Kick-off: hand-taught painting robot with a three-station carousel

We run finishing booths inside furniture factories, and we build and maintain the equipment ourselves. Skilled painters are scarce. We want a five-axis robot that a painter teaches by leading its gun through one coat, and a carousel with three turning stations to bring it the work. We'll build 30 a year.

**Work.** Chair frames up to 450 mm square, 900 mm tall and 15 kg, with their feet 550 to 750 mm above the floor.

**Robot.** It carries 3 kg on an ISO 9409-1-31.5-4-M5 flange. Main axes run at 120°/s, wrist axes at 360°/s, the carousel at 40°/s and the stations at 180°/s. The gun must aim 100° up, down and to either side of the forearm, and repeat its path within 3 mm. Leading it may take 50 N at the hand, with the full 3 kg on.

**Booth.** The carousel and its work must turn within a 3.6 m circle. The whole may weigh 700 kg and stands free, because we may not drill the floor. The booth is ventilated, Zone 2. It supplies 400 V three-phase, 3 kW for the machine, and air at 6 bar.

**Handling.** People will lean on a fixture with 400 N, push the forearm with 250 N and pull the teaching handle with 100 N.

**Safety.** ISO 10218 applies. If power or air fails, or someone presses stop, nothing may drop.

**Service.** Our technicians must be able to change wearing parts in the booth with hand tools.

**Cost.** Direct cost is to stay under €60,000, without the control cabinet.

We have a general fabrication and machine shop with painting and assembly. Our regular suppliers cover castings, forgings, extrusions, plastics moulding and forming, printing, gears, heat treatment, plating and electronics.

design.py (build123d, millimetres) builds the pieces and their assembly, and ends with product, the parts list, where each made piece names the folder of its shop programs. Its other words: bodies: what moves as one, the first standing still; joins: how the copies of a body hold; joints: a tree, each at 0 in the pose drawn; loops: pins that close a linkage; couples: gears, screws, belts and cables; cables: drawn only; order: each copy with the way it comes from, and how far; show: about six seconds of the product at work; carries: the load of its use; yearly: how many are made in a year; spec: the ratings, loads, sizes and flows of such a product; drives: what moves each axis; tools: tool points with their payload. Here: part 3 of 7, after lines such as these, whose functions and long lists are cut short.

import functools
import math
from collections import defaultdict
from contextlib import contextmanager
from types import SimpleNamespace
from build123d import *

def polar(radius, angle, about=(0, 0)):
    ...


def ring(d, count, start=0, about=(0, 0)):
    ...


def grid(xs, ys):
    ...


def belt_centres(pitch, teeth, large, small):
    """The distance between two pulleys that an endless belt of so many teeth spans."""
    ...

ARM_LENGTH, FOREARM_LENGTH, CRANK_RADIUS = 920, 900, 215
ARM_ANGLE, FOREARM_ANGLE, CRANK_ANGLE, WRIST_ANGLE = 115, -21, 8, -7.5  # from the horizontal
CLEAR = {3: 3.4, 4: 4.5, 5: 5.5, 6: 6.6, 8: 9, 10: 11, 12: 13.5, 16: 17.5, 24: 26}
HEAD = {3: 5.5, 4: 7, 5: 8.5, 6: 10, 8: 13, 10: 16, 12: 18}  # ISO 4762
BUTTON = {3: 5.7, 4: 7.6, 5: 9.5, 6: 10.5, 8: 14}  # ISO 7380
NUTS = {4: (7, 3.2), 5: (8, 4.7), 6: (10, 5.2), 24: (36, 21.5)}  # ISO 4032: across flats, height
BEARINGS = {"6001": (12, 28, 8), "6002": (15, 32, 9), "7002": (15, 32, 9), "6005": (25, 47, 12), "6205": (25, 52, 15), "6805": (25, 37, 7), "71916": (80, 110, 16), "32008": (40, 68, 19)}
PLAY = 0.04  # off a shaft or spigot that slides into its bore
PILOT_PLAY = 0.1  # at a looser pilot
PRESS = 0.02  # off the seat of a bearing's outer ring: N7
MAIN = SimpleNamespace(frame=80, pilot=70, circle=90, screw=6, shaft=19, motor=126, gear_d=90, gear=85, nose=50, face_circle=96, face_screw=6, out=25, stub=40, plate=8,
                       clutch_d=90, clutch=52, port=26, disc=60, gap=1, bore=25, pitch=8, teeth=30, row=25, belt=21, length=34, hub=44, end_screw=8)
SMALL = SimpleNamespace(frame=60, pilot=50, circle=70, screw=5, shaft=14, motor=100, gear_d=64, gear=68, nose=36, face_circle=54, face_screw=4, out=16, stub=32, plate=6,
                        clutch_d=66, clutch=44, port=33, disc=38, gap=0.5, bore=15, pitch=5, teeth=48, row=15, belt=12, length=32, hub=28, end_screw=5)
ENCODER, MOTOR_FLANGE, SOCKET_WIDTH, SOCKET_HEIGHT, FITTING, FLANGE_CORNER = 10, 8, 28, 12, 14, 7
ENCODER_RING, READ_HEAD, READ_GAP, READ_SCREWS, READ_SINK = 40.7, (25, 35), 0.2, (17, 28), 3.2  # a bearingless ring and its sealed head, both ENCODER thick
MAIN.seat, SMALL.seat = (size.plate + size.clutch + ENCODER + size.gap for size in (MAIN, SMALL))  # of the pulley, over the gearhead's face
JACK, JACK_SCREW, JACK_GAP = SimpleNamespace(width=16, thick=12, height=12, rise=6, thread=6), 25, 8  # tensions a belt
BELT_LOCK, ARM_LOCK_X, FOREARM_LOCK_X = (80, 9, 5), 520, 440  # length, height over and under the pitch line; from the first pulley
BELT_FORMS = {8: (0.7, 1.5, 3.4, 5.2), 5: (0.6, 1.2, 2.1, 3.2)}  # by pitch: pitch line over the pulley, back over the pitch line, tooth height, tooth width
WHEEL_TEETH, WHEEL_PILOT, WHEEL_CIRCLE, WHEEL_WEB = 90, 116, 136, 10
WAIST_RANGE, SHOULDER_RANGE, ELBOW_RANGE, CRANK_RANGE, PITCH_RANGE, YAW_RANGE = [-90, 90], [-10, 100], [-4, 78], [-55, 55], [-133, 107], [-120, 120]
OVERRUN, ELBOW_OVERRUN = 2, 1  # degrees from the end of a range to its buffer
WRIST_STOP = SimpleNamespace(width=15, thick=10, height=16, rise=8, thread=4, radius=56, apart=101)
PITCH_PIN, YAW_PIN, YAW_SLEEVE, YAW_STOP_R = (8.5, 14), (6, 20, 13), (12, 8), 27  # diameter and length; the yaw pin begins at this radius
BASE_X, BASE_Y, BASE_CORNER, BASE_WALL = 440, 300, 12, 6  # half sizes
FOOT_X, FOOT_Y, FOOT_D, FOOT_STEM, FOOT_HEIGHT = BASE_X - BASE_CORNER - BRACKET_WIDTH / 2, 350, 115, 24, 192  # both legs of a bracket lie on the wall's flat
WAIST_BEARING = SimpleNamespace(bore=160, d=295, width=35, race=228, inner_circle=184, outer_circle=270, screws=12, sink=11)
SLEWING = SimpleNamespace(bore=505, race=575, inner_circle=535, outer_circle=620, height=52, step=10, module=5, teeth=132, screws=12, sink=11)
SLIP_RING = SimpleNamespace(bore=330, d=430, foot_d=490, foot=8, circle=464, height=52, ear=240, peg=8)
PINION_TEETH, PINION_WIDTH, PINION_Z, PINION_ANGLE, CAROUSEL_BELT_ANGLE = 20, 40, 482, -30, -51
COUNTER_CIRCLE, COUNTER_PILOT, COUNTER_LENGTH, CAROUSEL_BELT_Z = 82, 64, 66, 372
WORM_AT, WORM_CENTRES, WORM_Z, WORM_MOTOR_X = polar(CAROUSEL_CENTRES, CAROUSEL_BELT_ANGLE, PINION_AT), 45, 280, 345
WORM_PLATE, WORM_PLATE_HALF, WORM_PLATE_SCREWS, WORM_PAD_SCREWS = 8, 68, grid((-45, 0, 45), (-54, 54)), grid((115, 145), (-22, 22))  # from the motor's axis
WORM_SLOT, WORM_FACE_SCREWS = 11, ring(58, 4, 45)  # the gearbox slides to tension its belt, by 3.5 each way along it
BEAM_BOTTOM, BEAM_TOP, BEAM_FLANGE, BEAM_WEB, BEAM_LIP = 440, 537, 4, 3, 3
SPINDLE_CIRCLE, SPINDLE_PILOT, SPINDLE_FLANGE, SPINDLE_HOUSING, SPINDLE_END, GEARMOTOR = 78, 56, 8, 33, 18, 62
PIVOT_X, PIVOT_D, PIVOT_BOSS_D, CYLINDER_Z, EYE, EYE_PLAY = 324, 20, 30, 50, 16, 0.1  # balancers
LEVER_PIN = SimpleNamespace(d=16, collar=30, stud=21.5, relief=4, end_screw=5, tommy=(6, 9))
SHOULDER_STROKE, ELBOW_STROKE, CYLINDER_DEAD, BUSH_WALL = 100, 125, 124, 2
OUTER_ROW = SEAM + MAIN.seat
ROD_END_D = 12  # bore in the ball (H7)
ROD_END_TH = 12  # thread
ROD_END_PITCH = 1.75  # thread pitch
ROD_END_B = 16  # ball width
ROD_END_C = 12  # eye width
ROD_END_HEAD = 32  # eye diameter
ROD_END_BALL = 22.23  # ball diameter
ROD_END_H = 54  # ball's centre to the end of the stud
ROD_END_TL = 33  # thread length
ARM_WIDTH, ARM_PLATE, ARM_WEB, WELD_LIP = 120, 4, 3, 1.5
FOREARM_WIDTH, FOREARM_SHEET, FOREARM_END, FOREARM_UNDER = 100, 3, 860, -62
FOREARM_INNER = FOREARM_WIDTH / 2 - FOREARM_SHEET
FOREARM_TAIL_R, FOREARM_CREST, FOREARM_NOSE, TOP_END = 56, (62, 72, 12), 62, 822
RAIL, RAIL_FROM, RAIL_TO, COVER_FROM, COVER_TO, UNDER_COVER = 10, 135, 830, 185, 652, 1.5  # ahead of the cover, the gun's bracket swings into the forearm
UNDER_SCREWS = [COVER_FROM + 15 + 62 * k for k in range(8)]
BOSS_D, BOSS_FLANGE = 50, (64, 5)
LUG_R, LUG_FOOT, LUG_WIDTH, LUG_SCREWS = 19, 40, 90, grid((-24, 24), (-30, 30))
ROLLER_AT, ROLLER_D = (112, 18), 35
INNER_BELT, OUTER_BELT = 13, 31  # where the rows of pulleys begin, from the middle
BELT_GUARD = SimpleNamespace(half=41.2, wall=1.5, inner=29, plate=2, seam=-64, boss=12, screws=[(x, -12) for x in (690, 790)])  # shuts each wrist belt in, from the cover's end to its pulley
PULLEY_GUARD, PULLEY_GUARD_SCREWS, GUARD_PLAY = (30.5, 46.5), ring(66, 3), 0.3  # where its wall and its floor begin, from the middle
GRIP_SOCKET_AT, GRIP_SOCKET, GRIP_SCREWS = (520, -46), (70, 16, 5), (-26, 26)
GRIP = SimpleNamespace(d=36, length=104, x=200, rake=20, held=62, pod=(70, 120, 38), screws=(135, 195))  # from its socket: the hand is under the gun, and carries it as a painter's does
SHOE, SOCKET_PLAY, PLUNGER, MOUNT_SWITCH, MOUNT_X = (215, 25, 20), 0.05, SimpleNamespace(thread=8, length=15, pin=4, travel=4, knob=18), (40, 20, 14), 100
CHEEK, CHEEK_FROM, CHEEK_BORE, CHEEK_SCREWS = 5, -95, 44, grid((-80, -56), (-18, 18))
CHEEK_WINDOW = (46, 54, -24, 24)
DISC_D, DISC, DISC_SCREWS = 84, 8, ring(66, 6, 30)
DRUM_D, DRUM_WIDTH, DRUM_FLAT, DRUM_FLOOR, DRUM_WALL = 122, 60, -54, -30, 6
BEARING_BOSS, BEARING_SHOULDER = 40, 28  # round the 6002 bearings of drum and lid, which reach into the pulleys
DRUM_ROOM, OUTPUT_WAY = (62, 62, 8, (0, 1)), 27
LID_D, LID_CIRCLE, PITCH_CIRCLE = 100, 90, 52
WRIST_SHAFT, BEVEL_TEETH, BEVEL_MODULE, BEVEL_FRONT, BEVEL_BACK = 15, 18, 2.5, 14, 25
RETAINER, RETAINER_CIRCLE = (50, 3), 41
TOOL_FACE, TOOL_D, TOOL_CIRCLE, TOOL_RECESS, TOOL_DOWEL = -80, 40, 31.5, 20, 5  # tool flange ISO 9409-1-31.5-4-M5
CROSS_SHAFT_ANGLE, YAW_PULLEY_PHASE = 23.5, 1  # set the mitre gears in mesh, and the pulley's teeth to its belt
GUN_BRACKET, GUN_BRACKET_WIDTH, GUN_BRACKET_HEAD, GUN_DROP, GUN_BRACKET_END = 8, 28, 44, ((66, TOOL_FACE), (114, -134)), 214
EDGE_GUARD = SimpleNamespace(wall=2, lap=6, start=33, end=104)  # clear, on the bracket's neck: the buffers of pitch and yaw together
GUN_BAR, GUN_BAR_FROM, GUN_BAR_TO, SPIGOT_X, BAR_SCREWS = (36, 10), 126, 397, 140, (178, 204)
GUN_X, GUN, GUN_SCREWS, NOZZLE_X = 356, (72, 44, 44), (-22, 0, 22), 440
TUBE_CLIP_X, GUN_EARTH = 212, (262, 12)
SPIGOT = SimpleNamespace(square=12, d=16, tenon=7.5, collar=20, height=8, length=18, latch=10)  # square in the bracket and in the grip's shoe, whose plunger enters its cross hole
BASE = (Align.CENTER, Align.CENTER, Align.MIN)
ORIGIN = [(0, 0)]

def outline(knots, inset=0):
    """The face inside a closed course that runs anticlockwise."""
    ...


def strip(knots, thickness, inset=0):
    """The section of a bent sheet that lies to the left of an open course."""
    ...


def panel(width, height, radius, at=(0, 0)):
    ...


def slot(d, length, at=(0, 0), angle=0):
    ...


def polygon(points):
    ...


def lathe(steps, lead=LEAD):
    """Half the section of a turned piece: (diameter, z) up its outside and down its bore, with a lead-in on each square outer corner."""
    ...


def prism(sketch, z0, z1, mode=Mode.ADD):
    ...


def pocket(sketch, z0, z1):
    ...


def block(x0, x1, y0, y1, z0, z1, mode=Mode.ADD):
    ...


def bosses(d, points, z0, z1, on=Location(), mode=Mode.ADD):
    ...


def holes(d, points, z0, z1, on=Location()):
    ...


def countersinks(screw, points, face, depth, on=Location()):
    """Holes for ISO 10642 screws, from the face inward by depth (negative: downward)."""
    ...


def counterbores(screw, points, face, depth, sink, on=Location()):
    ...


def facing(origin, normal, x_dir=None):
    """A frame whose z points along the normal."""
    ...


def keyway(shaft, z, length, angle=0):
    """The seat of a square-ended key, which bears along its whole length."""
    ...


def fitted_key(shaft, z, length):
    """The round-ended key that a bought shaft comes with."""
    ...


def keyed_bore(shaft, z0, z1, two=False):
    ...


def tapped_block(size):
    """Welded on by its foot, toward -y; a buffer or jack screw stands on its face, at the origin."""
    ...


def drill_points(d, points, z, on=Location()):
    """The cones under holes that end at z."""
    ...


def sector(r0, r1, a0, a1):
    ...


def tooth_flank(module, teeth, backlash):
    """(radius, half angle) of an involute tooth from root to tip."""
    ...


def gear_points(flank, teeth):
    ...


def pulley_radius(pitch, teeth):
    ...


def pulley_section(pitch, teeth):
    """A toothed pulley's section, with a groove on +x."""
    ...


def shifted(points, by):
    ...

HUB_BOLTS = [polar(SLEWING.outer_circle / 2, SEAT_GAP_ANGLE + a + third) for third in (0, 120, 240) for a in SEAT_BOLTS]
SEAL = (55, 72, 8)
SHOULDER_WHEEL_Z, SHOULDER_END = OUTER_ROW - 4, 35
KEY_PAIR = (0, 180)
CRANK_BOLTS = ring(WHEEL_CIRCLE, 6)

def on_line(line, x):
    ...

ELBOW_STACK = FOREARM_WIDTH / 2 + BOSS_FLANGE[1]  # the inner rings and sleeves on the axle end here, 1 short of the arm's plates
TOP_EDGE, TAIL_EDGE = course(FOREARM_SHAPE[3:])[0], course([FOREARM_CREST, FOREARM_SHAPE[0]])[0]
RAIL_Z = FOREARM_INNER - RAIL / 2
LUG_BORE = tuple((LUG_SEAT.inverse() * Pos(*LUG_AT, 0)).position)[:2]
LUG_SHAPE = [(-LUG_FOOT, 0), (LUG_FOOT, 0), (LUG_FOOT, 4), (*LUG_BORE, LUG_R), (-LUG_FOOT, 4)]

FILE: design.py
def make_forearm_cover():
    with BuildPart() as cover:
        prism(panel(COVER_TO - COVER_FROM, 2 * FOREARM_INNER - 0.6, 2, ((COVER_FROM + COVER_TO) / 2, 0)), 0, UNDER_COVER)
        holes(CLEAR[4], grid(UNDER_SCREWS, (-RAIL_Z, RAIL_Z)), 0, UNDER_COVER)
    return cover.part


def belt_guard():
    """A channel over the belt, open to the side plate. Its wing shuts half of the forearm off from the slot in which the gun's bracket swings."""
    g, start, end = BELT_GUARD, COVER_TO - BELT_GUARD.plate, FOREARM_LENGTH + BELT_GUARD.seam
    outside, floor, roof = g.half + g.wall, FOREARM_UNDER + UNDER_COVER + GUARD_PLAY, on_line(TOP_EDGE, COVER_TO)[1] - WELD_LIP - FOREARM_SHEET - GUARD_PLAY
    with BuildPart() as guard:
        block(start, end, -outside, outside, g.inner, FOREARM_INNER)
        block(start, COVER_TO, floor, roof, GUARD_PLAY, FOREARM_INNER)
        block(start, COVER_TO, floor, floor + RAIL, FOREARM_INNER - RAIL - GUARD_PLAY, FOREARM_INNER, Mode.SUBTRACT)
        block(start, end, -g.half, g.half, g.inner + g.plate, FOREARM_INNER, Mode.SUBTRACT)
        block(end, end + 14, GUARD_PLAY - g.half, g.half - GUARD_PLAY, g.inner, g.inner + g.plate)
        holes(DRUM_D + 2, [(FOREARM_LENGTH, 0)], g.inner, g.inner + g.plate)
        bosses(g.boss, g.screws, g.inner, FOREARM_INNER)
        holes(CLEAR[4], g.screws, g.inner, FOREARM_INNER)
        for point in g.screws:
            pocket(hexagon(NUTS[4][0] + GUARD_PLAY).moved(Pos(*point, 0)), g.inner, GUARD_NUT_Z)
    return guard.part


GUARD_NUT_Z = FOREARM_INNER - 4


def make_near_belt_guard():
    return belt_guard()


def make_far_belt_guard():
    near = belt_guard()
    with BuildPart() as guard:
        add(near)
        mirror(about=Plane.XY, mode=Mode.REPLACE)
    return guard.part


ELBOW_BEARING_Z = ELBOW_STACK - BEARINGS["6805"][2]


def elbow_boss_section(seat):
    """Its seat is bored in line with the other's, once the forearm is welded."""
    outside, way = FOREARM_WIDTH / 2, BEARINGS["6805"][1] - 4
    return lathe([(way, FOREARM_INNER - 0.5), (BOSS_D, FOREARM_INNER - 0.5), (BOSS_D, outside), (BOSS_FLANGE[0], outside), (BOSS_FLANGE[0], ELBOW_STACK), (seat, ELBOW_STACK), (seat, ELBOW_BEARING_Z), (way, ELBOW_BEARING_Z)])


def make_elbow_boss():
    with BuildPart() as boss:
        revolve(elbow_boss_section(BEARINGS["6805"][1] - PRESS), Axis.Z)
    return boss.part


def make_wrist_stop():
    return tapped_block(WRIST_STOP)


def make_rod_lug():
    _, seat, width = BEARINGS["6001"]
    half = LUG_WIDTH / 2
    with BuildPart() as lug:
        prism(outline(LUG_SHAPE), -half, half)
        holes(seat - 5, [LUG_BORE], -half, half)
        holes(seat - PRESS, [LUG_BORE], -half, width - half)
        holes(seat - PRESS, [LUG_BORE], half - width, half)
        holes(6, LUG_SCREWS, 0, 13, Rot(-90, 0, 0))
    return lug.part


def make_grip_socket():
    with BuildPart() as socket:
        prism(panel(*GRIP_SOCKET[:2], 3), 0, GRIP_SOCKET[2])
        holes(CLEAR[4], grid(GRIP_SCREWS, (0,)), 0, GRIP_SOCKET[2])
        holes(5, grid((-10, 10), (0,)), 0, GRIP_SOCKET[2])
    return socket.part


# ---- Wrist
CHEEK_Z = FOREARM_WIDTH / 2
DISC_TOP = CHEEK_Z + CHEEK + DISC
DISC_BEARING_Z = DISC_TOP - BEARINGS["6002"][2]
PULLEY_BOLTS = ring(PITCH_CIRCLE, 4, 45 + FOREARM_ANGLE - WRIST_ANGLE)
LID_SCREWS = ring(LID_CIRCLE, 4, 45)
UNDER_DRUM = facing((0, DRUM_FLAT, 0), (0, -1, 0), (1, 0, 0))
OUTPUT_BEARINGS = 2 * BEARINGS["7002"][2]
YAW_STOP_ANGLE = 180 - YAW_RANGE[1] - OVERRUN - math.degrees(math.asin((YAW_PIN[0] + YAW_SLEEVE[0]) / 2 / YAW_STOP_R))
YAW_STOPS = [polar(YAW_STOP_R, side * YAW_STOP_ANGLE) for side in (1, -1)]


def make_wrist_cheek():
    with BuildPart() as cheek:
        prism(outline([(CHEEK_FROM, FOREARM_NOSE), (CHEEK_FROM, -FOREARM_NOSE), (0, 0, FOREARM_NOSE)]), 0, CHEEK)
        holes(CHEEK_BORE, ORIGIN, 0, CHEEK)
        pocket(sector(*CHEEK_WINDOW), 0, CHEEK)
        holes(4, DISC_SCREWS, 0, CHEEK)
        holes(3, PULLEY_GUARD_SCREWS, 0, CHEEK)
        countersinks(5, CHEEK_SCREWS, CHEEK, -CHEEK)
    return cheek.part


def make_wrist_disc():
    seat, floor = BEARINGS["6002"][1], DISC - BEARINGS["6002"][2]
    with BuildPart() as disc:
        revolve(lathe([(seat - 5, 0.5 - CHEEK), (CHEEK_BORE - PLAY, 0.5 - CHEEK), (CHEEK_BORE - PLAY, 0), (DISC_D, 0), (DISC_D, DISC), (seat - PRESS, DISC), (seat - PRESS, floor), (seat - 5, floor)]), Axis.Z)
        countersinks(4, DISC_SCREWS, DISC, -DISC)
    return disc.part


def make_pulley_guard():
    """Lies on the cheek's inner face, round the pulley, and meets the belt's guard. The drum's face closes it."""
    g, (rim, floor), outside, back = BELT_GUARD, PULLEY_GUARD, BELT_GUARD.half + BELT_GUARD.wall, FOREARM_END - FOREARM_LENGTH + GUARD_PLAY
    with BuildPart() as guard:
        prism(outline([(g.seam + GUARD_PLAY, outside), (g.seam + GUARD_PLAY, -outside), (0, 0, outside)]), rim, CHEEK_Z)
        pocket(slot(2 * g.half, -g.seam, (g.seam / 2, 0)), rim, floor)
        block(g.seam, back, -g.half, g.half, rim, CHEEK_Z, Mode.SUBTRACT)
        block(g.seam, back, -outside, outside, FOREARM_INNER - GUARD_PLAY, CHEEK_Z, Mode.SUBTRACT)
        holes(CHEEK_BORE, ORIGIN, floor, CHEEK_Z)
        countersinks(3, PULLEY_GUARD_SCREWS, floor, CHEEK_Z - floor)
    return guard.part


DRUM_BEARING_Z, LID_BEARING_Z = DRUM_WIDTH / 2, BEVEL_BACK  # where each begins, from the middle; the near one lies under the pitch belt
DRUM_BOSS_END, LID_BOSS_END = (z + BEARINGS["6002"][2] for z in (DRUM_BEARING_Z, LID_BEARING_Z))
YAW_HUB_END = OUTER_BELT + SMALL.row + 3


def drum_section():
    half, seat, boss = DRUM_WIDTH / 2, BEARINGS["6002"][1] - PRESS, BEARING_BOSS - PLAY
    return lathe([(LID_D, -half), (DRUM_D, -half), (DRUM_D, half), (boss, half), (boss, DRUM_BOSS_END), (seat, DRUM_BOSS_END), (seat, DRUM_BEARING_Z), (BEARING_SHOULDER, DRUM_BEARING_Z),
                  (BEARING_SHOULDER, DRUM_WALL - half), (LID_D, DRUM_WALL - half)])


def make_wrist_drum():
    half = DRUM_WIDTH / 2
    with BuildPart() as drum:
        revolve(drum_section(), Axis.Z)
        block(-DRUM_D, DRUM_D, -DRUM_D, DRUM_FLAT, -half, half, Mode.SUBTRACT)
        pocket(panel(*DRUM_ROOM), -half, half - DRUM_WALL)
        holes(5, PULLEY_BOLTS, half - DRUM_WALL, half)
        holes(5, [(WRIST_STOP.radius, 0)], half - 15, half)
        holes(3, ring(LID_CIRCLE, 4, 45), DRUM_WALL - half, DRUM_WALL - half + 10)
        holes(BEARINGS["7002"][1] - PRESS, ORIGIN, -OUTPUT_BEARINGS, 0, UNDER_DRUM)
        holes(OUTPUT_WAY, ORIGIN, DRUM_FLAT - DRUM_FLOOR, 0, UNDER_DRUM)
        holes(3, ring(RETAINER_CIRCLE, 4, 45), -10, 0, UNDER_DRUM)
        holes(4, YAW_STOPS, -12, 0, UNDER_DRUM)
        holes(10, ORIGIN, 20, DRUM_D / 2, Rot(-90, 0, 0))  # grease plug, and the way to the output gear's screw
    return drum.part


def make_wrist_lid():
    inside, seat = DRUM_WIDTH / 2 - DRUM_WALL, BEARINGS["6002"][1] - PRESS
    floor, end = LID_BEARING_Z - inside, LID_BOSS_END - inside
    with BuildPart() as lid:
        revolve(lathe([(BEARING_SHOULDER, 0), (LID_D - PILOT_PLAY, 0), (LID_D - PILOT_PLAY, DRUM_WALL), (BEARING_BOSS, DRUM_WALL), (BEARING_BOSS, end), (seat, end), (seat, floor), (BEARING_SHOULDER, floor)]), Axis.Z)
        countersinks(3, LID_SCREWS, DRUM_WALL, -DRUM_WALL)
    return lid.part


def make_bearing_retainer():
    with BuildPart() as retainer:
        prism(outline([(0, 0, RETAINER[0] / 2), *[(*point, YAW_SLEEVE[0] / 2) for point in YAW_STOPS[::-1]]]), 0, RETAINER[1])
        holes(CLEAR[4], YAW_STOPS, 0, RETAINER[1])
        holes(OUTPUT_WAY, ORIGIN, 0, RETAINER[1])
        countersinks(3, ring(RETAINER_CIRCLE, 4, 45), RETAINER[1], -RETAINER[1])
    return retainer.part


BEVEL_KEY, YAW_KEY = (-(BEVEL_FRONT + BEVEL_BACK) / 2, 10), (-(LID_BOSS_END + YAW_HUB_END) / 2 - 0.5, 12)
TOOL_KEY = (WRIST_SHAFT, 0.5 - BEVEL_KEY[0], BEVEL_KEY[1])
TOOL_FLANGE_Z = 4 - DRUM_FLAT
YAW_PIN_FRAME = facing((-YAW_PIN[2], 0, TOOL_FLANGE_Z + 5), (-1, 0, 0))


def make_cross_shaft():
    d, half, collar = WRIST_SHAFT, DISC_TOP - 0.5, DRUM_BEARING_Z
    with BuildPart() as shaft:
        revolve(lathe([(0, -half), (d, -half), (d, -BEVEL_FRONT), (17.5, -BEVEL_FRONT), (17.5, collar), (d, collar), (d, half), (0, half)]), Axis.Z)
        for way, angle in grid((BEVEL_KEY, YAW_KEY), KEY_PAIR):
            keyway(d, *way, angle)
        holes(5, ORIGIN, -half, 15 - half)
        holes(5, ORIGIN, half - 15, half)
    return shaft.part


def make_tool_shaft():
    """z points out of the tool face, from where the wrist's axes cross."""
    d, face, top = WRIST_SHAFT, -TOOL_FACE, BEVEL_FRONT + 0.3
    with BuildPart() as shaft:
        revolve(lathe([(0, top), (d, top), (d, -DRUM_FLAT), (20, -DRUM_FLAT), (20, TOOL_FLANGE_Z), (TOOL_D, TOOL_FLANGE_Z), (TOOL_D, face), (TOOL_RECESS, face), (TOOL_RECESS, face - 4), (0, face - 4)]), Axis.Z)
        for angle in KEY_PAIR:
            keyway(*TOOL_KEY, angle)
        holes(5, ORIGIN, top, top + 15)
        holes(5, ring(TOOL_CIRCLE, 4, 45), face - 12, face)
        holes(TOOL_DOWEL, [(TOOL_CIRCLE / 2, 0)], TOOL_FLANGE_Z, face)
        holes(YAW_PIN[0], ORIGIN, -0.5, TOOL_D, YAW_PIN_FRAME)
        drill_points(YAW_PIN[0], ORIGIN, -0.5, YAW_PIN_FRAME)
    return shaft.part


GUN_SLOPE = math.degrees(math.atan2(GUN_DROP[0][1] - GUN_DROP[1][1], GUN_DROP[1][0] - GUN_DROP[0][0]))
GUN_BEND = 9
BEND_SETBACK = math.tan(math.radians(GUN_SLOPE / 2))
GUN_COURSE = [(GUN_BRACKET_END, GUN_DROP[1][1]), (GUN_DROP[1][0] + GUN_BEND * BEND_SETBACK, GUN_DROP[1][1] + GUN_BEND, -GUN_BEND),
              (GUN_DROP[0][0] - (GUN_BEND + GUN_BRACKET) * BEND_SETBACK, TOOL_FACE - GUN_BEND - GUN_BRACKET, GUN_BEND + GUN_BRACKET), (0, TOOL_FACE)]
SPIGOT_HOLE = SPIGOT.square + 0.2


def make_gun_bracket():
    """A narrow neck behind a round head, so that it yaws far before it meets the fork."""
    up, foot = Rot(-90, 0, 0), GUN_DROP[1][1]
    with BuildPart() as bracket:
        prism(strip(GUN_COURSE, GUN_BRACKET), -GUN_BRACKET_WIDTH / 2, GUN_BRACKET_WIDTH / 2)
        bosses(GUN_BRACKET_HEAD, ORIGIN, TOOL_FACE - GUN_BRACKET, TOOL_FACE, up)
        holes(CLEAR[5], ring(TOOL_CIRCLE, 4, 45), TOOL_FACE - GUN_BRACKET, TOOL_FACE, up)
        holes(TOOL_DOWEL + 0.1, [(TOOL_CIRCLE / 2, 0)], TOOL_FACE - GUN_BRACKET, TOOL_FACE, up)
        holes(CLEAR[6], grid(BAR_SCREWS, (0,)), foot - GUN_BRACKET, foot, up)
        block(SPIGOT_X - SPIGOT_HOLE / 2, SPIGOT_X + SPIGOT_HOLE / 2, foot - GUN_BRACKET, foot, -SPIGOT_HOLE / 2, SPIGOT_HOLE / 2, Mode.SUBTRACT)
    return bracket.part

def make_gun_bar():
    with BuildPart() as bar:
        block(GUN_BAR_FROM, GUN_BAR_TO, -GUN_BAR[0] / 2, GUN_BAR[0] / 2, 0, GUN_BAR[1])
        countersinks(6, grid((SPIGOT_X, *BAR_SCREWS), (0,)), GUN_BAR[1], -GUN_BAR[1])
        holes(CLEAR[5], [(GUN_X + x, 0) for x in GUN_SCREWS], 0, GUN_BAR[1])
        holes(3, [(TUBE_CLIP_X + 14, 0)], 0, GUN_BAR[1])
        holes(6, [GUN_EARTH], 0, GUN_BAR[1])
    return bar.part


SPIGOT_END = SPIGOT.height + SPIGOT.length


def spigot_section():
    s = SPIGOT
    return lathe([(0, 14 - s.tenon), (6, 14 - s.tenon), (6, -s.tenon), (s.d, -s.tenon), (s.d, 0), (s.collar, 0), (s.collar, s.height), (s.d, s.height), (s.d, SPIGOT_END - 3), (s.square - 2, SPIGOT_END), (0, SPIGOT_END)])


def make_grip_spigot():
    """z = 0 lies under the bracket. Its squares hand on the teacher's twist, and the plunger's hole his pull; the cone leads the shoe on."""
    s = SPIGOT
    flats = Face(panel(2 * s.collar, 2 * s.collar, 1).outer_wire(), [polygon(ring(s.square * math.sqrt(2), 4, 45)).outer_wire()])
    with BuildPart() as spigot:
        revolve(spigot_section(), Axis.Z)
        pocket(flats, -s.tenon, 0)
        pocket(flats, s.height, SPIGOT_END)
        holes(PLUNGER.pin + 0.1, ORIGIN, -s.d, s.d, facing((0, 0, s.height + s.latch), (1, 0, 0)))
    return spigot.part


SHOE_SOCKET, SHOE_BACK = SPIGOT.square + SOCKET_PLAY, -SPIGOT.square / 2 - PLUNGER.length - 0.5
SHOE_END, MOUNT_SCREWS, MOUNT_LEAD = facing((SHOE_BACK, 0, -SPIGOT.latch), (-1, 0, 0)), grid((-14, 14), (0,)), 7


def make_grip_shoe():
    """Goes on the spigot up to its collar, and reaches forward under the gun. z = 0 is its top, and x = 0 its socket."""
    length, width, height = SHOE
    with BuildPart() as shoe:
        block(SHOE_BACK, length, -width / 2, width / 2, -height, 0)
        block(-SHOE_SOCKET / 2, SHOE_SOCKET / 2, -SHOE_SOCKET / 2, SHOE_SOCKET / 2, -height, 0, Mode.SUBTRACT)
        holes(PLUNGER.thread, ORIGIN, SHOE_BACK, 0, SHOE_END)
        holes(CLEAR[5], grid(GRIP.screws, (0,)), -height, 0)
        holes(3, shifted(MOUNT_SCREWS, (MOUNT_X, 0)), -10, 0)
        holes(MOUNT_LEAD, [(MOUNT_X, 0)], -height, 0)  # the switch's lead goes down into the grip
    return shoe.part


# ---- Standard parts
def hexagon(across):
    return polygon(ring(across / math.cos(math.pi / 6), 6))


def shank(d, length):
    return [(0, -length), (d - 1, -length), (d, 0.5 - length)]


def make_cap_screw(d, length):
    with BuildPart() as screw:
        revolve(lathe([*shank(d, length), (d, 0), (HEAD[d], 0), (HEAD[d], 0.9 * d), (0.9 * HEAD[d], d), (0, d)], 0), Axis.Z)
        pocket(hexagon(0.8 * d), 0.45 * d, d)
    return screw.part


def make_button_screw(d, length):
    with BuildPart() as screw:
        revolve(lathe([*shank(d, length), (d, 0), (BUTTON[d], 0), (BUTTON[d], 0.08 * d), (0.9 * BUTTON[d], 0.25 * d), (0.7 * BUTTON[d], 0.43 * d), (0.42 * BUTTON[d], 0.55 * d), (0, 0.55 * d)], 0), Axis.Z)
        pocket(hexagon(0.6 * d), 0.2 * d, d)
    return screw.part


def make_countersunk_screw(d, length):
    with BuildPart() as screw:
        revolve(lathe([*shank(d, length), (d, -0.62 * d), (2.24 * d, 0), (0, 0)], 0), Axis.Z)
        pocket(hexagon(0.6 * d), -0.4 * d, 0)
    return screw.part


def make_set_screw(d, length):
    with BuildPart() as screw:
        revolve(lathe([*shank(d, length), (d, 0), (0, 0)], 0), Axis.Z)
        pocket(hexagon(0.5 * d), -0.4 * d, 0)
    return screw.part


def make_nut(d, across, height):
    with BuildPart() as nut:
        revolve(lathe([(d, 0), (across, 0), (1.16 * across, 0.06 * across), (1.16 * across, height - 0.06 * across), (across, height), (d, height)], 0), Axis.Z)
        prism(hexagon(across + 0.01), 0, height, Mode.INTERSECT)
    return nut.part


def make_lock_nut(d, outside, height):
    """DIN 981."""
    with BuildPart() as nut:
        revolve(lathe([(d, 0), (d + 6, 0), (outside, 2), (outside, height), (d, height)], 0), Axis.Z)
        with PolarLocations(outside / 2, 4):
            Box(6, 7, 2 * height, mode=Mode.SUBTRACT)
    return nut.part


def make_face_nut(d, outside, height):
    """Turned by a peg spanner in its face."""
    with BuildPart() as nut:
        revolve(lathe([(d, 0), (outside, 0), (outside, height), (d, height)], 1), Axis.Z)
        holes(6, ring((d + outside) / 2, 4), height - 8, height)
    return nut.part


def make_end_washer(d, screw):
    height = math.ceil(0.62 * screw)
    with BuildPart() as washer:
        revolve(lathe([(CLEAR[screw], 0), (d, 0), (d, height), (2.24 * screw, height), (CLEAR[screw], height - (2.24 * screw - CLEAR[screw]) / 2)]), Axis.Z)
    return washer.part


def make_spacer(bore, d, length):
    with BuildPart() as spacer:
        revolve(lathe([(bore + 0.1, 0), (d, 0), (d, length), (bore + 0.1, length)], 0), Axis.Z)
    return spacer.part


def make_dowel(d, length):
    with BuildPart() as dowel:
        revolve(lathe([(0, 0), (d, 0), (d, length), (0, length)], d / 10), Axis.Z)
    return dowel.part


def make_key(width, height, length):
    with BuildPart() as key:
        Box(length, width, height, align=BASE)
    return key.part


def race(d, z0, z1, size, gap=0):
    middle = (z0 + z1) / 2
    return [(d + gap, z0), (d + gap, middle - size), (d + gap + 2 * size, middle), (d + gap, middle + size), (d + gap, z1)]


def bearing_race(number, gap):
    bore, d, width = BEARINGS[number]
    if number == "32008":
        return [(bore + 0.7 * (d - bore) + gap, 0), (bore + 0.7 * (d - bore) + gap, 2), (bore + 0.4 * (d - bore) + gap, width - 2), (bore + 0.4 * (d - bore) + gap, width)]
    return race(bore + 0.32 * (d - bore), 0, width, (d - bore) / 10, gap)


def make_inner_ring(number):
    bore, _, width = BEARINGS[number]
    with BuildPart() as inner:
        revolve(lathe([(bore, 0), *bearing_race(number, 0), (bore, width)], 0.2), Axis.Z)
    return inner.part


def make_outer_ring(number):
    _, d, width = BEARINGS[number]
    with BuildPart() as outer:
        revolve(lathe([(d, 0), (d, width), *bearing_race(number, 0.06)[::-1]], 0.2), Axis.Z)
    return outer.part


def make_waist_bearing_outer():
    b = WAIST_BEARING
    with BuildPart() as outer:
        revolve(lathe([(b.d, 0), (b.d, b.width), *race(b.race, 0, b.width, 9, 0.1)[::-1]], 1), Axis.Z)
        counterbores(10, ring(b.outer_circle, b.screws), b.width, -b.width, b.sink)
    return outer.part


def make_waist_bearing_inner():
    b = WAIST_BEARING
    with BuildPart() as inner:
        revolve(lathe([(b.bore, 0), *race(b.race, 0, b.width, 9), (b.bore, b.width)], 1), Axis.Z)
        counterbores(10, ring(b.inner_circle, b.screws, 15), 0, b.width, b.sink)
    return inner.part


def make_slewing_inner():
    s = SLEWING
    with BuildPart() as inner:
        revolve(lathe([(s.bore, 0), (s.race, 0), *race(s.race, s.step, s.height, 9)[1:], (s.bore, s.height)], 1), Axis.Z)
        counterbores(10, ring(s.inner_circle, s.screws), s.height, -s.height, s.sink)
    return inner.part


def make_slewing_gear():
    s = SLEWING
    with BuildPart() as gear:
        prism(polygon(gear_points(tooth_flank(s.module, s.teeth, 0.2)[::2], s.teeth)), s.step, s.step + s.height)
        revolve(lathe([(0, s.step), (s.race + 0.1, s.step), *race(s.race, s.step, s.height, 9, 0.1)[1:-1], (s.race + 0.1, s.step + s.height), (0, s.step + s.height)], 0), Axis.Z, mode=Mode.SUBTRACT)
        holes(10, HUB_BOLTS, s.height + s.step - 26, s.height + s.step)
    return gear.part


def make_pinion():
    with BuildPart() as pinion:
        prism(polygon(gear_points(tooth_flank(SLEWING.module, PINION_TEETH, 0.2), PINION_TEETH)), 0, PINION_WIDTH)
        keyed_bore(MAIN.bore, 0, PINION_WIDTH)
    return pinion.part


def make_mitre_gear():
    """The apex of its cones is the origin."""
    pitch, cone = BEVEL_MODULE * BEVEL_TEETH / 2, math.sqrt(0.5)
    flank_ = [(r * cone * pitch / (2 * pitch - r * cone), a / cone) for r, a in tooth_flank(BEVEL_MODULE, BEVEL_TEETH / cone, 0.02)]
    points = gear_points(flank_, BEVEL_TEETH)
    sections = [polygon([(x * z / pitch, y * z / pitch, z) for x, y in points]) for z in (10, BEVEL_BACK + 1)]
    with BuildPart() as gear:
        loft(sections, ruled=True)
        revolve(lathe([(0, BEVEL_FRONT), (24, BEVEL_FRONT), (27, 16.5), (33, 13.5), (47, 19.5), (47, 21), (42, 23.5), (17.5, 23.5), (17.5, BEVEL_BACK), (0, BEVEL_BACK)], 0), Axis.Z, mode=Mode.INTERSECT)
        bosses(24, ORIGIN, BEVEL_FRONT, 20)
        keyed_bore(WRIST_SHAFT, 0, BEVEL_BACK, two=True)
    return gear.part


def make_lip_seal():
    with BuildPart() as seal:
        revolve(lathe([(SEAL[0] + 3, 0), (SEAL[1], 0), (SEAL[1], SEAL[2]), (SEAL[1] - 4, SEAL[2]), (SEAL[1] - 4, 2), (SEAL[0] + 5, 2), (SEAL[0] + 4, 6.5), (SEAL[0] - 0.8, 5.5), (SEAL[0] - 0.8, 5)], 0), Axis.Z)
    return seal.part


def make_rod_end_body():
    with BuildPart() as body:
        with Locations(Location((0, 0, 0), (90, 0, 0))):
            Cylinder(ROD_END_HEAD / 2, ROD_END_C)
        fillet(body.edges().filter_by(GeomType.CIRCLE), ROD_END_C * 0.15)
        with BuildSketch(Plane.XZ):  # half of the neck and stud, turned about z
            with BuildLine():
                Polyline((0, -ROD_END_BALL / 4 - ROD_END_HEAD / 4), (ROD_END_TH * 0.58, -ROD_END_BALL / 4 - ROD_END_HEAD / 4), (ROD_END_TH * 0.56, -ROD_END_HEAD / 2 - ROD_END_PITCH), (ROD_END_TH / 2, ROD_END_TL - ROD_END_H), (ROD_END_TH / 2, ROD_END_PITCH - ROD_END_H), (ROD_END_TH / 2 - ROD_END_PITCH * 0.7, -ROD_END_H), (0, -ROD_END_H), close=True)
            make_face()
        revolve(axis=Axis.Z)
        with Locations(Location((0, ROD_END_C / 2, 0), (90, 0, 0)), Location((0, -ROD_END_C / 2, 0), (90, 0, 0))):
            Cylinder(ROD_END_BALL * 0.35 + ROD_END_HEAD * 0.15, ROD_END_C * 0.1, mode=Mode.SUBTRACT)  # the race lies a little below the eye's faces
        Sphere(ROD_END_BALL / 2 + 0.03, mode=Mode.SUBTRACT)
    return body.part


def make_rod_end_ball():
    with BuildPart() as ball:
        Sphere(ROD_END_BALL / 2)
        Box(ROD_END_BALL, ROD_END_B, ROD_END_BALL, mode=Mode.INTERSECT)
        with Locations(Location((0, 0, 0), (90, 0, 0))):
            Cylinder(ROD_END_D / 2, ROD_END_B, mode=Mode.SUBTRACT)
    return ball.part


# ---- Servomotor, gearhead, clutch and joint encoder, in two sizes
def rotor_steps(size, gap=0):
    """Shaft, encoder disc, brake disc and magnets."""
    back, d, core = 8 - size.motor, size.shaft + 2 * gap, size.frame / 2 + 10 * gap
    discs = [(back + 4, back + 6), (back + 20, back + 26), (back + 40, -18)]
    return [(0, back - gap), (d, back - gap), *(p for z0, z1 in discs for p in ((d, z0 - gap), (core, z0 - gap), (core, z1 + gap), (d, z1 + gap))), (d, 30), (0, 30)]


def servo_socket(size):
    """Where the plug of the motor's cable sits."""
    return size.frame / 2 + SOCKET_HEIGHT / 2, 38 - size.motor


def make_servo_case(size):
    half, (y, z) = size.frame / 2, servo_socket(size)
    with BuildPart() as case:
        prism(panel(size.frame, size.frame, 5), 22 - size.motor, -MOTOR_FLANGE)
        holes(HEAD[size.screw] + 9, ring(size.circle + 6, 4, 45), -size.motor, 0)
        prism(panel(size.frame, size.frame, 5), -MOTOR_FLANGE, 0)
        bosses(size.pilot - PLAY, ORIGIN, 0, 3)
        revolve(lathe([(0, -size.motor), (size.frame - 12, -size.motor), (size.frame - 12, 22 - size.motor), (0, 22 - size.motor)], 2), Axis.Z)
        block(-SOCKET_WIDTH / 2, SOCKET_WIDTH / 2, half, half + SOCKET_HEIGHT, z - 11, z + 11)
        holes(CLEAR[size.screw], ring(size.circle, 4, 45), -MOTOR_FLANGE, 0)
        revolve(lathe(rotor_steps(size, 0.04), 0), Axis.Z, mode=Mode.SUBTRACT)
    return case.part


def make_servo_rotor(size):
    with BuildPart() as rotor:
        revolve(lathe(rotor_steps(size), 0), Axis.Z)
        fitted_key(size.shaft, 18, 20)
    return rotor.part


def sun_steps(size, gap=0):
    z, d = 5 - size.gear, size.shaft + 12 + 2 * gap
    return [(0, z - 5 * bool(gap)), (d, z - 5 * bool(gap)), (d, z + 20 - gap), (d + 6, z + 20 - gap), (d + 6, z + 26 + gap), (d, z + 26 + gap), (d, z + 32 + 2 * bool(gap)), (16, z + 32 + 2 * bool(gap)), (16, z + 48), (0, z + 48)]


def carrier_steps(size, gap=0):
    z, d, out, top = 38 - size.gear, size.gear_d - 26 + 2 * gap, size.out + 2 * gap, size.plate + size.stub
    return [(0, z - gap), (d, z - gap), (d, gap - 10), (out, gap - 10), (out, top), (0, top)]


def make_gearhead_housing(size):
    with BuildPart() as housing:
        revolve(lathe([(0, 24 - size.gear), (size.gear_d, 24 - size.gear), (size.gear_d, 0), (size.nose, 0), (size.nose, size.plate - 1), (0, size.plate - 1)], 1), Axis.Z)
        prism(panel(size.frame, size.frame, 5), -size.gear, 25 - size.gear)
        if size is MAIN:
            prism(panel(size.frame, size.frame, FLANGE_CORNER), -16, 0)
        holes(size.pilot, ORIGIN, -size.gear, 4 - size.gear)
        for steps in (sun_steps, carrier_steps):
            revolve(lathe(steps(size, 0.04), 0), Axis.Z, mode=Mode.SUBTRACT)
        holes(size.screw, ring(size.circle, 4, 45), -size.gear, 16 - size.gear)
        holes(size.face_screw, ring(size.face_circle, 4, 45), -16, 0)
    return housing.part


def make_gearhead_sun(size):
    with BuildPart() as sun:
        revolve(lathe(sun_steps(size), 0), Axis.Z)
        keyed_bore(size.shaft, -size.gear, 31 - size.gear)
    return sun.part


def make_gearhead_carrier(size):
    with BuildPart() as carrier:
        revolve(lathe(carrier_steps(size), 0), Axis.Z)
        holes(16.5, ORIGIN, -size.gear, 53.5 - size.gear)
        fitted_key(size.out, size.plate + size.stub / 2, size.stub - 4)
    return carrier.part


def clutch_steps(size, gap=0):
    z, hub, collar, disc = size.plate, size.out + 16 + 2 * gap, size.bore + 8 + 2 * gap, size.disc + 2 * gap
    return [(0, z + 1 - bool(gap)), (hub, z + 1 - bool(gap)), (hub, z + 5 - gap), (disc, z + 5 - gap), (disc, z + size.clutch - 5 + gap), (collar, z + size.clutch - 5 + gap), (collar, size.seat)]


READ_FACE = ENCODER_RING / 2 + READ_GAP
READ_BOLTS = grid((-READ_FACE - READ_SCREWS[0],), (-READ_SCREWS[1] / 2, READ_SCREWS[1] / 2))
READ_SHAPE = panel(*READ_HEAD, 1.5, (-READ_FACE - READ_HEAD[0] / 2, 0))
CLUTCH_SIDE, DRAW_THREAD = facing((MAIN.clutch_d / 2, 0, MAIN.plate + JACK.rise), (1, 0, 0)), 14  # takes a draw screw


def make_clutch_case(size):
    top = size.plate + size.clutch
    with BuildPart() as case:
        revolve(lathe([(0, size.plate), (size.clutch_d, size.plate), (size.clutch_d, top), (0, top)], 1), Axis.Z)
        if size is MAIN:
            prism(panel(size.frame, size.frame, FLANGE_CORNER), size.plate, top - 8)
            holes(JACK.thread, ORIGIN, -DRAW_THREAD, 1, CLUTCH_SIDE)
        else:
            prism(READ_SHAPE, top - 10, top)  # a lug for the read head
        bosses(12, ORIGIN, size.clutch_d / 2 - 2, size.clutch_d / 2 + FITTING, facing((0, 0, size.plate + size.port), (0, 1, 0)))  # push-in tee for 6 mm tube
        revolve(lathe([*clutch_steps(size, 0.04), (0, size.seat)], 0), Axis.Z, mode=Mode.SUBTRACT)
        counterbores(size.face_screw, ring(size.face_circle, 4, 45), top, -size.clutch, 8)
        holes(3, READ_BOLTS, top - 9, top)
    return case.part


def make_clutch_rotor(size):
    seat, top = size.seat, size.seat + size.length - 0.5
    with BuildPart() as rotor:
        revolve(lathe([*clutch_steps(size), (size.bore, seat), (size.bore, top), (0, top)], 0), Axis.Z)
        fitted_key(size.bore, seat + size.length / 2, size.length - 2)
        keyed_bore(size.out, size.plate, size.plate + size.stub + 1)
        holes(size.end_screw, ORIGIN, top - 20, top)
    return rotor.part


def make_encoder_case():
    with BuildPart() as head:
        prism(READ_SHAPE, 0, ENCODER)
        counterbores(3, READ_BOLTS, ENCODER, -ENCODER, READ_SINK)
    return head.part


def make_encoder_disc(size):
    with BuildPart() as disc:
        revolve(lathe([(size.bore + 8 + PLAY, 0.5), (ENCODER_RING, 0.5), (ENCODER_RING, ENCODER + 0.5), (size.bore + 8 + PLAY, ENCODER + 0.5)], 0.3), Axis.Z)
    return disc.part


# ---- Pulleys and belts
def flanged_row(size, z, phase=0):
    flange = (size.row - size.belt - 1) / 2
    prism(pulley_section(size.pitch, size.teeth).rotate(Axis.Z, phase), z + flange, z + size.row - flange)
    for at in (z, z + size.row - flange):
        bosses(2 * pulley_radius(size.pitch, size.teeth) + 6, ORIGIN, at, at + flange)


def make_drive_pulley(size):
    with BuildPart() as pulley:
        flanged_row(size, 0)
        bosses(size.hub, ORIGIN, size.row, size.length)
        keyed_bore(size.bore, 0, size.length)
    return pulley.part


def make_carousel_pulley():
    with BuildPart() as pulley:
        flanged_row(MAIN, 0)
        keyed_bore(MAIN.bore, 0, MAIN.row)
    return pulley.part


def make_gearbox_pulley():
    """Has no flanges, so that the endless belt slips over it."""
    with BuildPart() as pulley:
        prism(pulley_section(MAIN.pitch, MAIN.teeth), 0, MAIN.row)
        keyed_bore(MAIN.bore, 0, MAIN.row)
    return pulley.part


def wheel_rim():
    prism(pulley_section(MAIN.pitch, WHEEL_TEETH), 0, MAIN.row)
    holes(204, ORIGIN, 0, 8)
    holes(204, ORIGIN, 8 + WHEEL_WEB, MAIN.row)


def make_ring_wheel():
    with BuildPart() as wheel:
        wheel_rim()
        holes(WHEEL_PILOT, ORIGIN, 0, MAIN.row)
        holes(CLEAR[8], CRANK_BOLTS, 0, MAIN.row)
        holes(28, ring(172, 6, 30), 0, MAIN.row)
    return wheel.part


def make_shoulder_wheel():
    with BuildPart() as wheel:
        wheel_rim()
        bosses(62, ORIGIN, SHOULDER_WHEEL_Z - OUTER_ROW, MAIN.row)
        keyed_bore(SHOULDER_END, -MAIN.row, MAIN.row, two=True)
        holes(48, ring(136, 6, 30), 0, MAIN.row)
    return wheel.part


def make_elbow_idler():
    _, seat, width = BEARINGS["6805"]
    top = OUTER_BELT + SMALL.row
    with BuildPart() as idler:
        flanged_row(SMALL, INNER_BELT)
        flanged_row(SMALL, OUTER_BELT)
        bosses(56, ORIGIN, INNER_BELT, top)
        holes(seat - 4, ORIGIN, INNER_BELT, top)
        holes(seat - PRESS, ORIGIN, INNER_BELT, INNER_BELT + width)
        holes(seat - PRESS, ORIGIN, top - width, top)
    return idler.part


def make_pitch_pulley():
    with BuildPart() as pulley:
        flanged_row(SMALL, OUTER_BELT)
        bosses(66, ORIGIN, DRUM_WIDTH / 2, OUTER_BELT)
        holes(BEARING_BOSS, ORIGIN, 0, DRUM_BOSS_END + 0.1)
        holes(BEARING_SHOULDER, ORIGIN, 0, FOREARM_INNER)
        counterbores(5, ring(PITCH_CIRCLE, 4, 45), OUTER_BELT + SMALL.row, -20, 6)
    return pulley.part


def make_yaw_pulley():
    with BuildPart() as pulley:
        flanged_row(SMALL, OUTER_BELT, YAW_PULLEY_PHASE)
        holes(BEARING_BOSS + 2, ORIGIN, 0, LID_BOSS_END + 1)
        bosses(19, ORIGIN, LID_BOSS_END, LID_BOSS_END + 1)
        bosses(26, ORIGIN, LID_BOSS_END + 1, YAW_HUB_END)
        keyed_bore(WRIST_SHAFT, 0, YAW_HUB_END, two=True)
        holes(11, ring(56, 8), 0, FOREARM_INNER)
    return pulley.part


def make_belt(size, teeth, large, lock=None):
    """Round a pulley of `large` teeth at the origin, and the drive's own pulley on +x. An open belt has its lock at x on a side of y."""
    land, back, height, width = BELT_FORMS[size.pitch]
    r1, r2, centres = large * size.pitch / math.tau, size.teeth * size.pitch / math.tau, belt_centres(size.pitch, teeth, large, size.teeth)
    slant, half = math.asin((r1 - r2) / centres), teeth * size.pitch / 2
    wrap, run = r1 * (math.pi / 2 + slant), centres * math.cos(slant)

    def point(s, depth):
        side, s = math.copysign(1, s), abs(s)
        side, s = (-side, 2 * half - s) if s > half else (side, s)
        if s > wrap + run:
            x, y = polar(r2 - depth, math.degrees((half - s) / r2), (centres, 0))
        else:
            x, y = polar(max(s - wrap, 0), -math.degrees(slant), polar(r1 - depth, 180 - math.degrees(min(s, wrap) / r1)))
        return x, side * y

    tooth = [(-width / 2, land - 0.03), (-width / 4, land + height), (width / 4, land + height), (width / 2, land - 0.03)]
    inside = [point(k * size.pitch + s, depth) for k in range(teeth) for s, depth in tooth]
    with BuildPart() as belt:
        prism(Face(outline([(0, 0, r1 + back), (centres, 0, r2 + back)]).outer_wire(), [polygon(inside).outer_wire()]), (size.row - size.belt) / 2, (size.row + size.belt) / 2)
        if lock:
            (x, side), (length, over, under) = lock, BELT_LOCK
            for end in (-1, 1):  # a toothed clamp on each end, and the screw that draws them together
                block(x + end * length / 2, x + end * length / 8, side * (r1 - under), side * (r1 + over), (size.row - size.belt) / 2 - 1, (size.row + size.belt) / 2 + 1)
            bosses(4, ORIGIN, -length / 2 - 4, length / 2 + 4, facing((x, side * (r1 + over / 2 + 1), size.row / 2), (1, 0, 0)))
    return belt.part


def make_guide_roller():
    low = OUTER_BELT + 1 - FOREARM_INNER
    with BuildPart() as roller:
        revolve(lathe([(0, low), (ROLLER_D, low), (ROLLER_D, -2.5), (18, -2.5), (18, 0), (0, 0)]), Axis.Z)
        holes(8, ORIGIN, -12, 0)
    return roller.part


# ---- Balancers: x from the rear eye along the rod
PULL_PORT, PUSH_PORT = (61 + SHOULDER_STROKE, -44, 24), (32, -46, 0)  # the shoulder's is fed at its rod end, the elbow's at its cap
CYLINDER_HALF, PRESSURE_SWITCH, SWITCH_STUD = 38, (36, 24, 20), (10, 8)  # the switch's thread and its length
GAUGE_PORTS = {stroke: facing((x, -CYLINDER_HALF, z), (0, -1, 0), (1, 0, 0)) for stroke, x, z in ((SHOULDER_STROKE, 152, -20), (ELBOW_STROKE, 41, 21))}  # into the same chambers


def make_cylinder_body(stroke):
    front, along, side = 71 + stroke, facing((0, 0, 0), (1, 0, 0), (0, 1, 0)), facing((0, 0, 0), (0, -1, 0), (1, 0, 0))
    with BuildPart() as body:
        extrude(panel(2 * CYLINDER_HALF, 2 * CYLINDER_HALF, 9).moved(along * Pos(0, 0, 22)), amount=front - 22, dir=(1, 0, 0))
        prism(outline([(0, 0, 17), (23, -24), (23, 24)]), -EYE / 2, EYE / 2)
        if stroke == SHOULDER_STROKE:  # hose-burst valve with push-in elbow for 6 mm tube, and a breather in the other port
            bosses(10, [PULL_PORT[::2]], 36, 5 - PULL_PORT[1], side)
            bosses(9, [PULL_PORT[1:]], PULL_PORT[0] - 14, PULL_PORT[0], along)
            bosses(12, [PUSH_PORT[::2]], 36, 41, side)
        else:
            bosses(12, [PUSH_PORT[::2]], 36, -PUSH_PORT[1], side)
            bosses(12, [(front - 10, 0)], 36, 41, side)
        holes(PIVOT_D + 2 * BUSH_WALL, ORIGIN, -EYE, EYE)
        holes(SWITCH_STUD[0], ORIGIN, -SWITCH_STUD[1] - 1, 0, GAUGE_PORTS[stroke])
        holes(63, ORIGIN, 36, 56 + stroke, along)
        holes(16.06, ORIGIN, 36, front, along)
    return body.part


def make_cylinder_rod(stroke):
    piston, along = 36 - CYLINDER_DEAD - stroke, facing((0, 0, 0), (1, 0, 0))
    with BuildPart() as rod:
        bosses(62.94, ORIGIN, piston, piston + 20, along)
        bosses(16, ORIGIN, piston, -40, along)
        prism(outline([(0, 0, 14), (-24, 14, -6), (-43, 8), (-43, -8), (-24, -14, -6)]), -EYE / 2 - 0.5, EYE / 2 + 0.5)
        holes(LEVER_PIN.d + 2 * BUSH_WALL, ORIGIN, -EYE, EYE)
    return rod.part


def make_pressure_switch():
    (length, width, height), (thread, stud) = PRESSURE_SWITCH, SWITCH_STUD
    with BuildPart() as switch:
        prism(panel(length, width, 3), 0, height)
        bosses(thread, ORIGIN, -stud, 0)
        holes(3, ORIGIN, -stud, 0)
    return switch.part


def make_bush(shaft):
    """ISO 2795, as it is before it is pressed in."""
    with BuildPart() as bush:
        outside = shaft + 2 * BUSH_WALL + 2 * PRESS
        revolve(lathe([(shaft + PLAY, -EYE / 2), (outside, -EYE / 2), (outside, EYE / 2), (shaft + PLAY, EYE / 2)], 0.3), Axis.Z)
    return bush.part


def make_buffer(size):
    with BuildPart() as buffer:
        revolve(lathe([(0, -size.stud), (size.thread, -size.stud), (size.thread, 0), (size.d, 0), (size.d, size.length - 1), (size.d - 2, size.length), (0, size.length)]), Axis.Z)
    return buffer.part


def make_edge_guard(side):
    """A U-section, as it lies along the gun's bracket."""
    g, edge = EDGE_GUARD, side * GUN_BRACKET_WIDTH / 2
    knots = [on_line(GUN_DROP, g.end), GUN_COURSE[2], (g.start, TOOL_FACE)]
    with BuildPart() as guard:
        prism(strip(knots, GUN_BRACKET + 2 * g.wall, -g.wall), edge - side * g.lap, edge + side * g.wall)
        pocket(strip(GUN_COURSE, GUN_BRACKET), 0, edge)
    return guard.part


def make_buffer_sleeve(bore, d, length):
    with BuildPart() as sleeve:
        revolve(lathe([(bore, 0), (d, 0), (d, length), (bore, length)]), Axis.Z)
    return sleeve.part


# ---- Carousel's worm gearbox: z along the motor, y up, from the base's wall
WORM_OUT = (WORM_AT[0] - WORM_MOTOR_X, -WORM_AT[1] - BASE_Y)
WORM_AXIS = facing((0, 0, WORM_OUT[1] + WORM_CENTRES), (1, 0, 0), (0, 1, 0))
WHEEL_AXIS = facing((WORM_OUT[0], 0, WORM_OUT[1]), (0, 1, 0), (1, 0, 0))
WORM_PULLEY = CAROUSEL_BELT_Z - WORM_Z
WORM_FACE, WORM_FINS = WORM_PULLEY - 10, (-16, -8, 0, 8, 16)


def worm_input_steps(gap=0):
    d, top = 30 + 2 * gap, WORM_OUT[1] + WORM_CENTRES - 8 + gap
    return [(0, WORM_PLATE + 1 - bool(gap)), (d, WORM_PLATE + 1 - bool(gap)), (d, top - 14 - 2 * gap), (d + 8, top - 14 - 2 * gap), (d + 8, top), (0, top)]


def worm_steps(gap=0):
    d, x = 14 + 2 * gap, WORM_OUT[0]
    return [(0, -20 - gap), (d, -20 - gap), (d, x - 24 - gap), (d + 14, x - 24 - gap), (d + 14, x + 24 + gap), (d, x + 24 + gap), (d, x + 60 + gap), (0, x + 60 + gap)]


def worm_wheel_steps(gap=0):
    d = 33 + 2 * gap
    return [(0, -30 - gap), (d, -30 - gap), (d, -10 - gap), (60 + 2 * gap, -10 - gap), (60 + 2 * gap, 10 + gap), (d, 10 + gap), (d, WORM_PULLEY)]


def make_worm_gear_housing():
    x, z = WORM_OUT[0], WORM_OUT[1] + WORM_CENTRES
    with BuildPart() as housing:
        prism(panel(MAIN.frame, MAIN.frame, 5), WORM_PLATE, WORM_PLATE + 16)
        bosses(54, ORIGIN, WORM_PLATE, z)
        prism(panel(64, 68, 7), z - 32, z + 32)  # the bevel stage
        bosses(10, grid((-21, 21), (-23, 23)), z + 32, z + 35)
        bosses(46, ORIGIN, 0, x, WORM_AXIS)
        for d, x0, x1 in ((74, x - 68, x - 58), (66, x - 58, x + 66)):
            bosses(d, ORIGIN, x0, x1, WORM_AXIS)
        for y in WORM_FINS:
            extrude(slot(4, 62, (x + 4, y)).moved(Pos(0, 0, z)), amount=37 - abs(y) / 3, dir=(0, 0, 1))
        bosses(10, grid((-48, 20), (-32, 32)), x + 86, x + 90, WORM_AXIS)  # screws of the end cover
        extrude(panel(92, 88, 10, (-14, 0)).moved(WORM_AXIS * Pos(0, 0, x + 66)), amount=20, dir=(1, 0, 0))
        for d, y0, y1 in ((104, -44, 28), (110, 28, 36), (78, 36, WORM_FACE)):
            bosses(d, ORIGIN, y0, y1, WHEEL_AXIS)
        block(x - 22, x + 32, -31, 31, WORM_PLATE, WORM_OUT[1])
        for steps, axis in ((worm_input_steps(0.04), Location()), (worm_steps(0.04), WORM_AXIS), ([*worm_wheel_steps(0.04), (0, WORM_PULLEY)], WHEEL_AXIS)):
            revolve(lathe(steps, 0).moved(axis), Axis(axis), mode=Mode.SUBTRACT)
        holes(6, ring(MAIN.circle, 4, 45), WORM_PLATE, WORM_PLATE + 14)
        holes(8, WORM_PAD_SCREWS, WORM_PLATE, WORM_PLATE + 16)
        holes(5, WORM_FACE_SCREWS, WORM_FACE - 10, WORM_FACE, WHEEL_AXIS)
    return housing.part


def make_worm_gear_input():
    with BuildPart() as shaft:
        revolve(lathe(worm_input_steps(), 0), Axis.Z)
        keyed_bore(MAIN.shaft, 0, 32)
    return shaft.part


def make_worm():
    with BuildPart() as worm:
        revolve(lathe(worm_steps(), 0), Axis.Z)
    return worm.part


def make_worm_wheel():
    top = WORM_PULLEY + MAIN.row - 0.5
    with BuildPart() as wheel:
        revolve(lathe([*worm_wheel_steps(), (MAIN.bore, WORM_PULLEY), (MAIN.bore, top), (0, top)], 0), Axis.Z)
        fitted_key(MAIN.bore, WORM_PULLEY + MAIN.row / 2, 22)
        holes(8, ORIGIN, top - 20, top)
    return wheel.part


def gearmotor_output_steps(gap=0):
    top, low, d = 0.5 - BEAM_FLANGE, -BEAM_FLANGE - GEARMOTOR, 30 + 2 * gap
    return [(0, low), (d, low), (d, low + 22 - gap), (d + 18, low + 22 - gap), (d + 18, low + 40 + gap), (d, low + 40 + gap), (d, top), (0, top)]


def make_gearmotor_case():
    top, low = -BEAM_FLANGE, -BEAM_FLANGE - GEARMOTOR + 1
    along = facing((-32, 0, top - 31), (0, -1, 0), (1, 0, 0))
    with BuildPart() as case:
        prism(panel(96, 88, 10, (-8, -4)), low, top)
        extrude(panel(60, 60, 8).moved(along * Pos(0, 0, 30)), amount=120, dir=(0, -1, 0))
        bosses(50, ORIGIN, 150, 172, along)
        bosses(16, ORIGIN, 172, 186, along)
        revolve(lathe(gearmotor_output_steps(0.04), 0), Axis.Z, mode=Mode.SUBTRACT)
        holes(6, ring(SPINDLE_CIRCLE, 4, 45), top - 16, top)
    return case.part


def make_gearmotor_output():
    with BuildPart() as output:
        revolve(lathe(gearmotor_output_steps(), 0), Axis.Z)
        keyed_bore(SPINDLE_END, -2 * GEARMOTOR, 0)
    return output.part


def make_slip_ring_stator():
    s = SLIP_RING
    with BuildPart() as stator:
        revolve(lathe([(s.bore, 0), (s.foot_d, 0), (s.foot_d, s.foot), *race(s.bore + 30, s.foot, s.height, 6), (s.bore, s.height)]), Axis.Z)
        holes(CLEAR[6], ring(s.circle, 4, 45), 0, s.foot)
    return stator.part


def make_slip_ring_rotor():
    s = SLIP_RING
    with BuildPart() as rotor:
        revolve(lathe([(s.d, s.foot + 1), (s.d, s.height), *race(s.bore + 30, s.foot, s.height, 6, 0.1)[:0:-1], (s.bore + 30.1, s.foot + 1)]), Axis.Z)
        block(s.d / 2 - 20, s.ear + 9, -12, 12, s.height - 12, s.height)
        bosses(s.peg, [(s.ear, 0)], s.height, s.height + 18)
    return rotor.part


# ---- Fittings
def make_levelling_foot():
    with BuildPart() as foot:
        revolve(lathe([(0, 0), (FOOT_D, 0), (FOOT_D, 14), (FOOT_D - 12, 20), (44, 26), (30, 34), (FOOT_STEM, 40), (FOOT_STEM, FOOT_HEIGHT), (0, FOOT_HEIGHT)], 1.5), Axis.Z)
        prism(hexagon(27), 44, 60)
    return foot.part


def make_clamping_lever():
    with BuildPart() as lever:
        revolve(lathe([(0, -20), (8, -20), (8, 0), (16, 0), (16, 8), (20, 8), (18, 26), (0, 26)]), Axis.Z)
        extrude(polygon([(0, -5, 14), (30, -5, 24), (66, -5, 25), (66, -5, 32), (28, -5, 32), (0, -5, 25)]), amount=10, dir=(0, 1, 0))
    return lever.part


def make_hole_plug():
    with BuildPart() as plug:
        revolve(lathe([(0, -1.5), (32, -1.5), (32, 0), (28.4, 0), (28.4, BEAM_FLANGE), (29.5, BEAM_FLANGE), (26, 8), (22, 8), (22, 0), (0, 0)], 0), Axis.Z)
    return plug.part
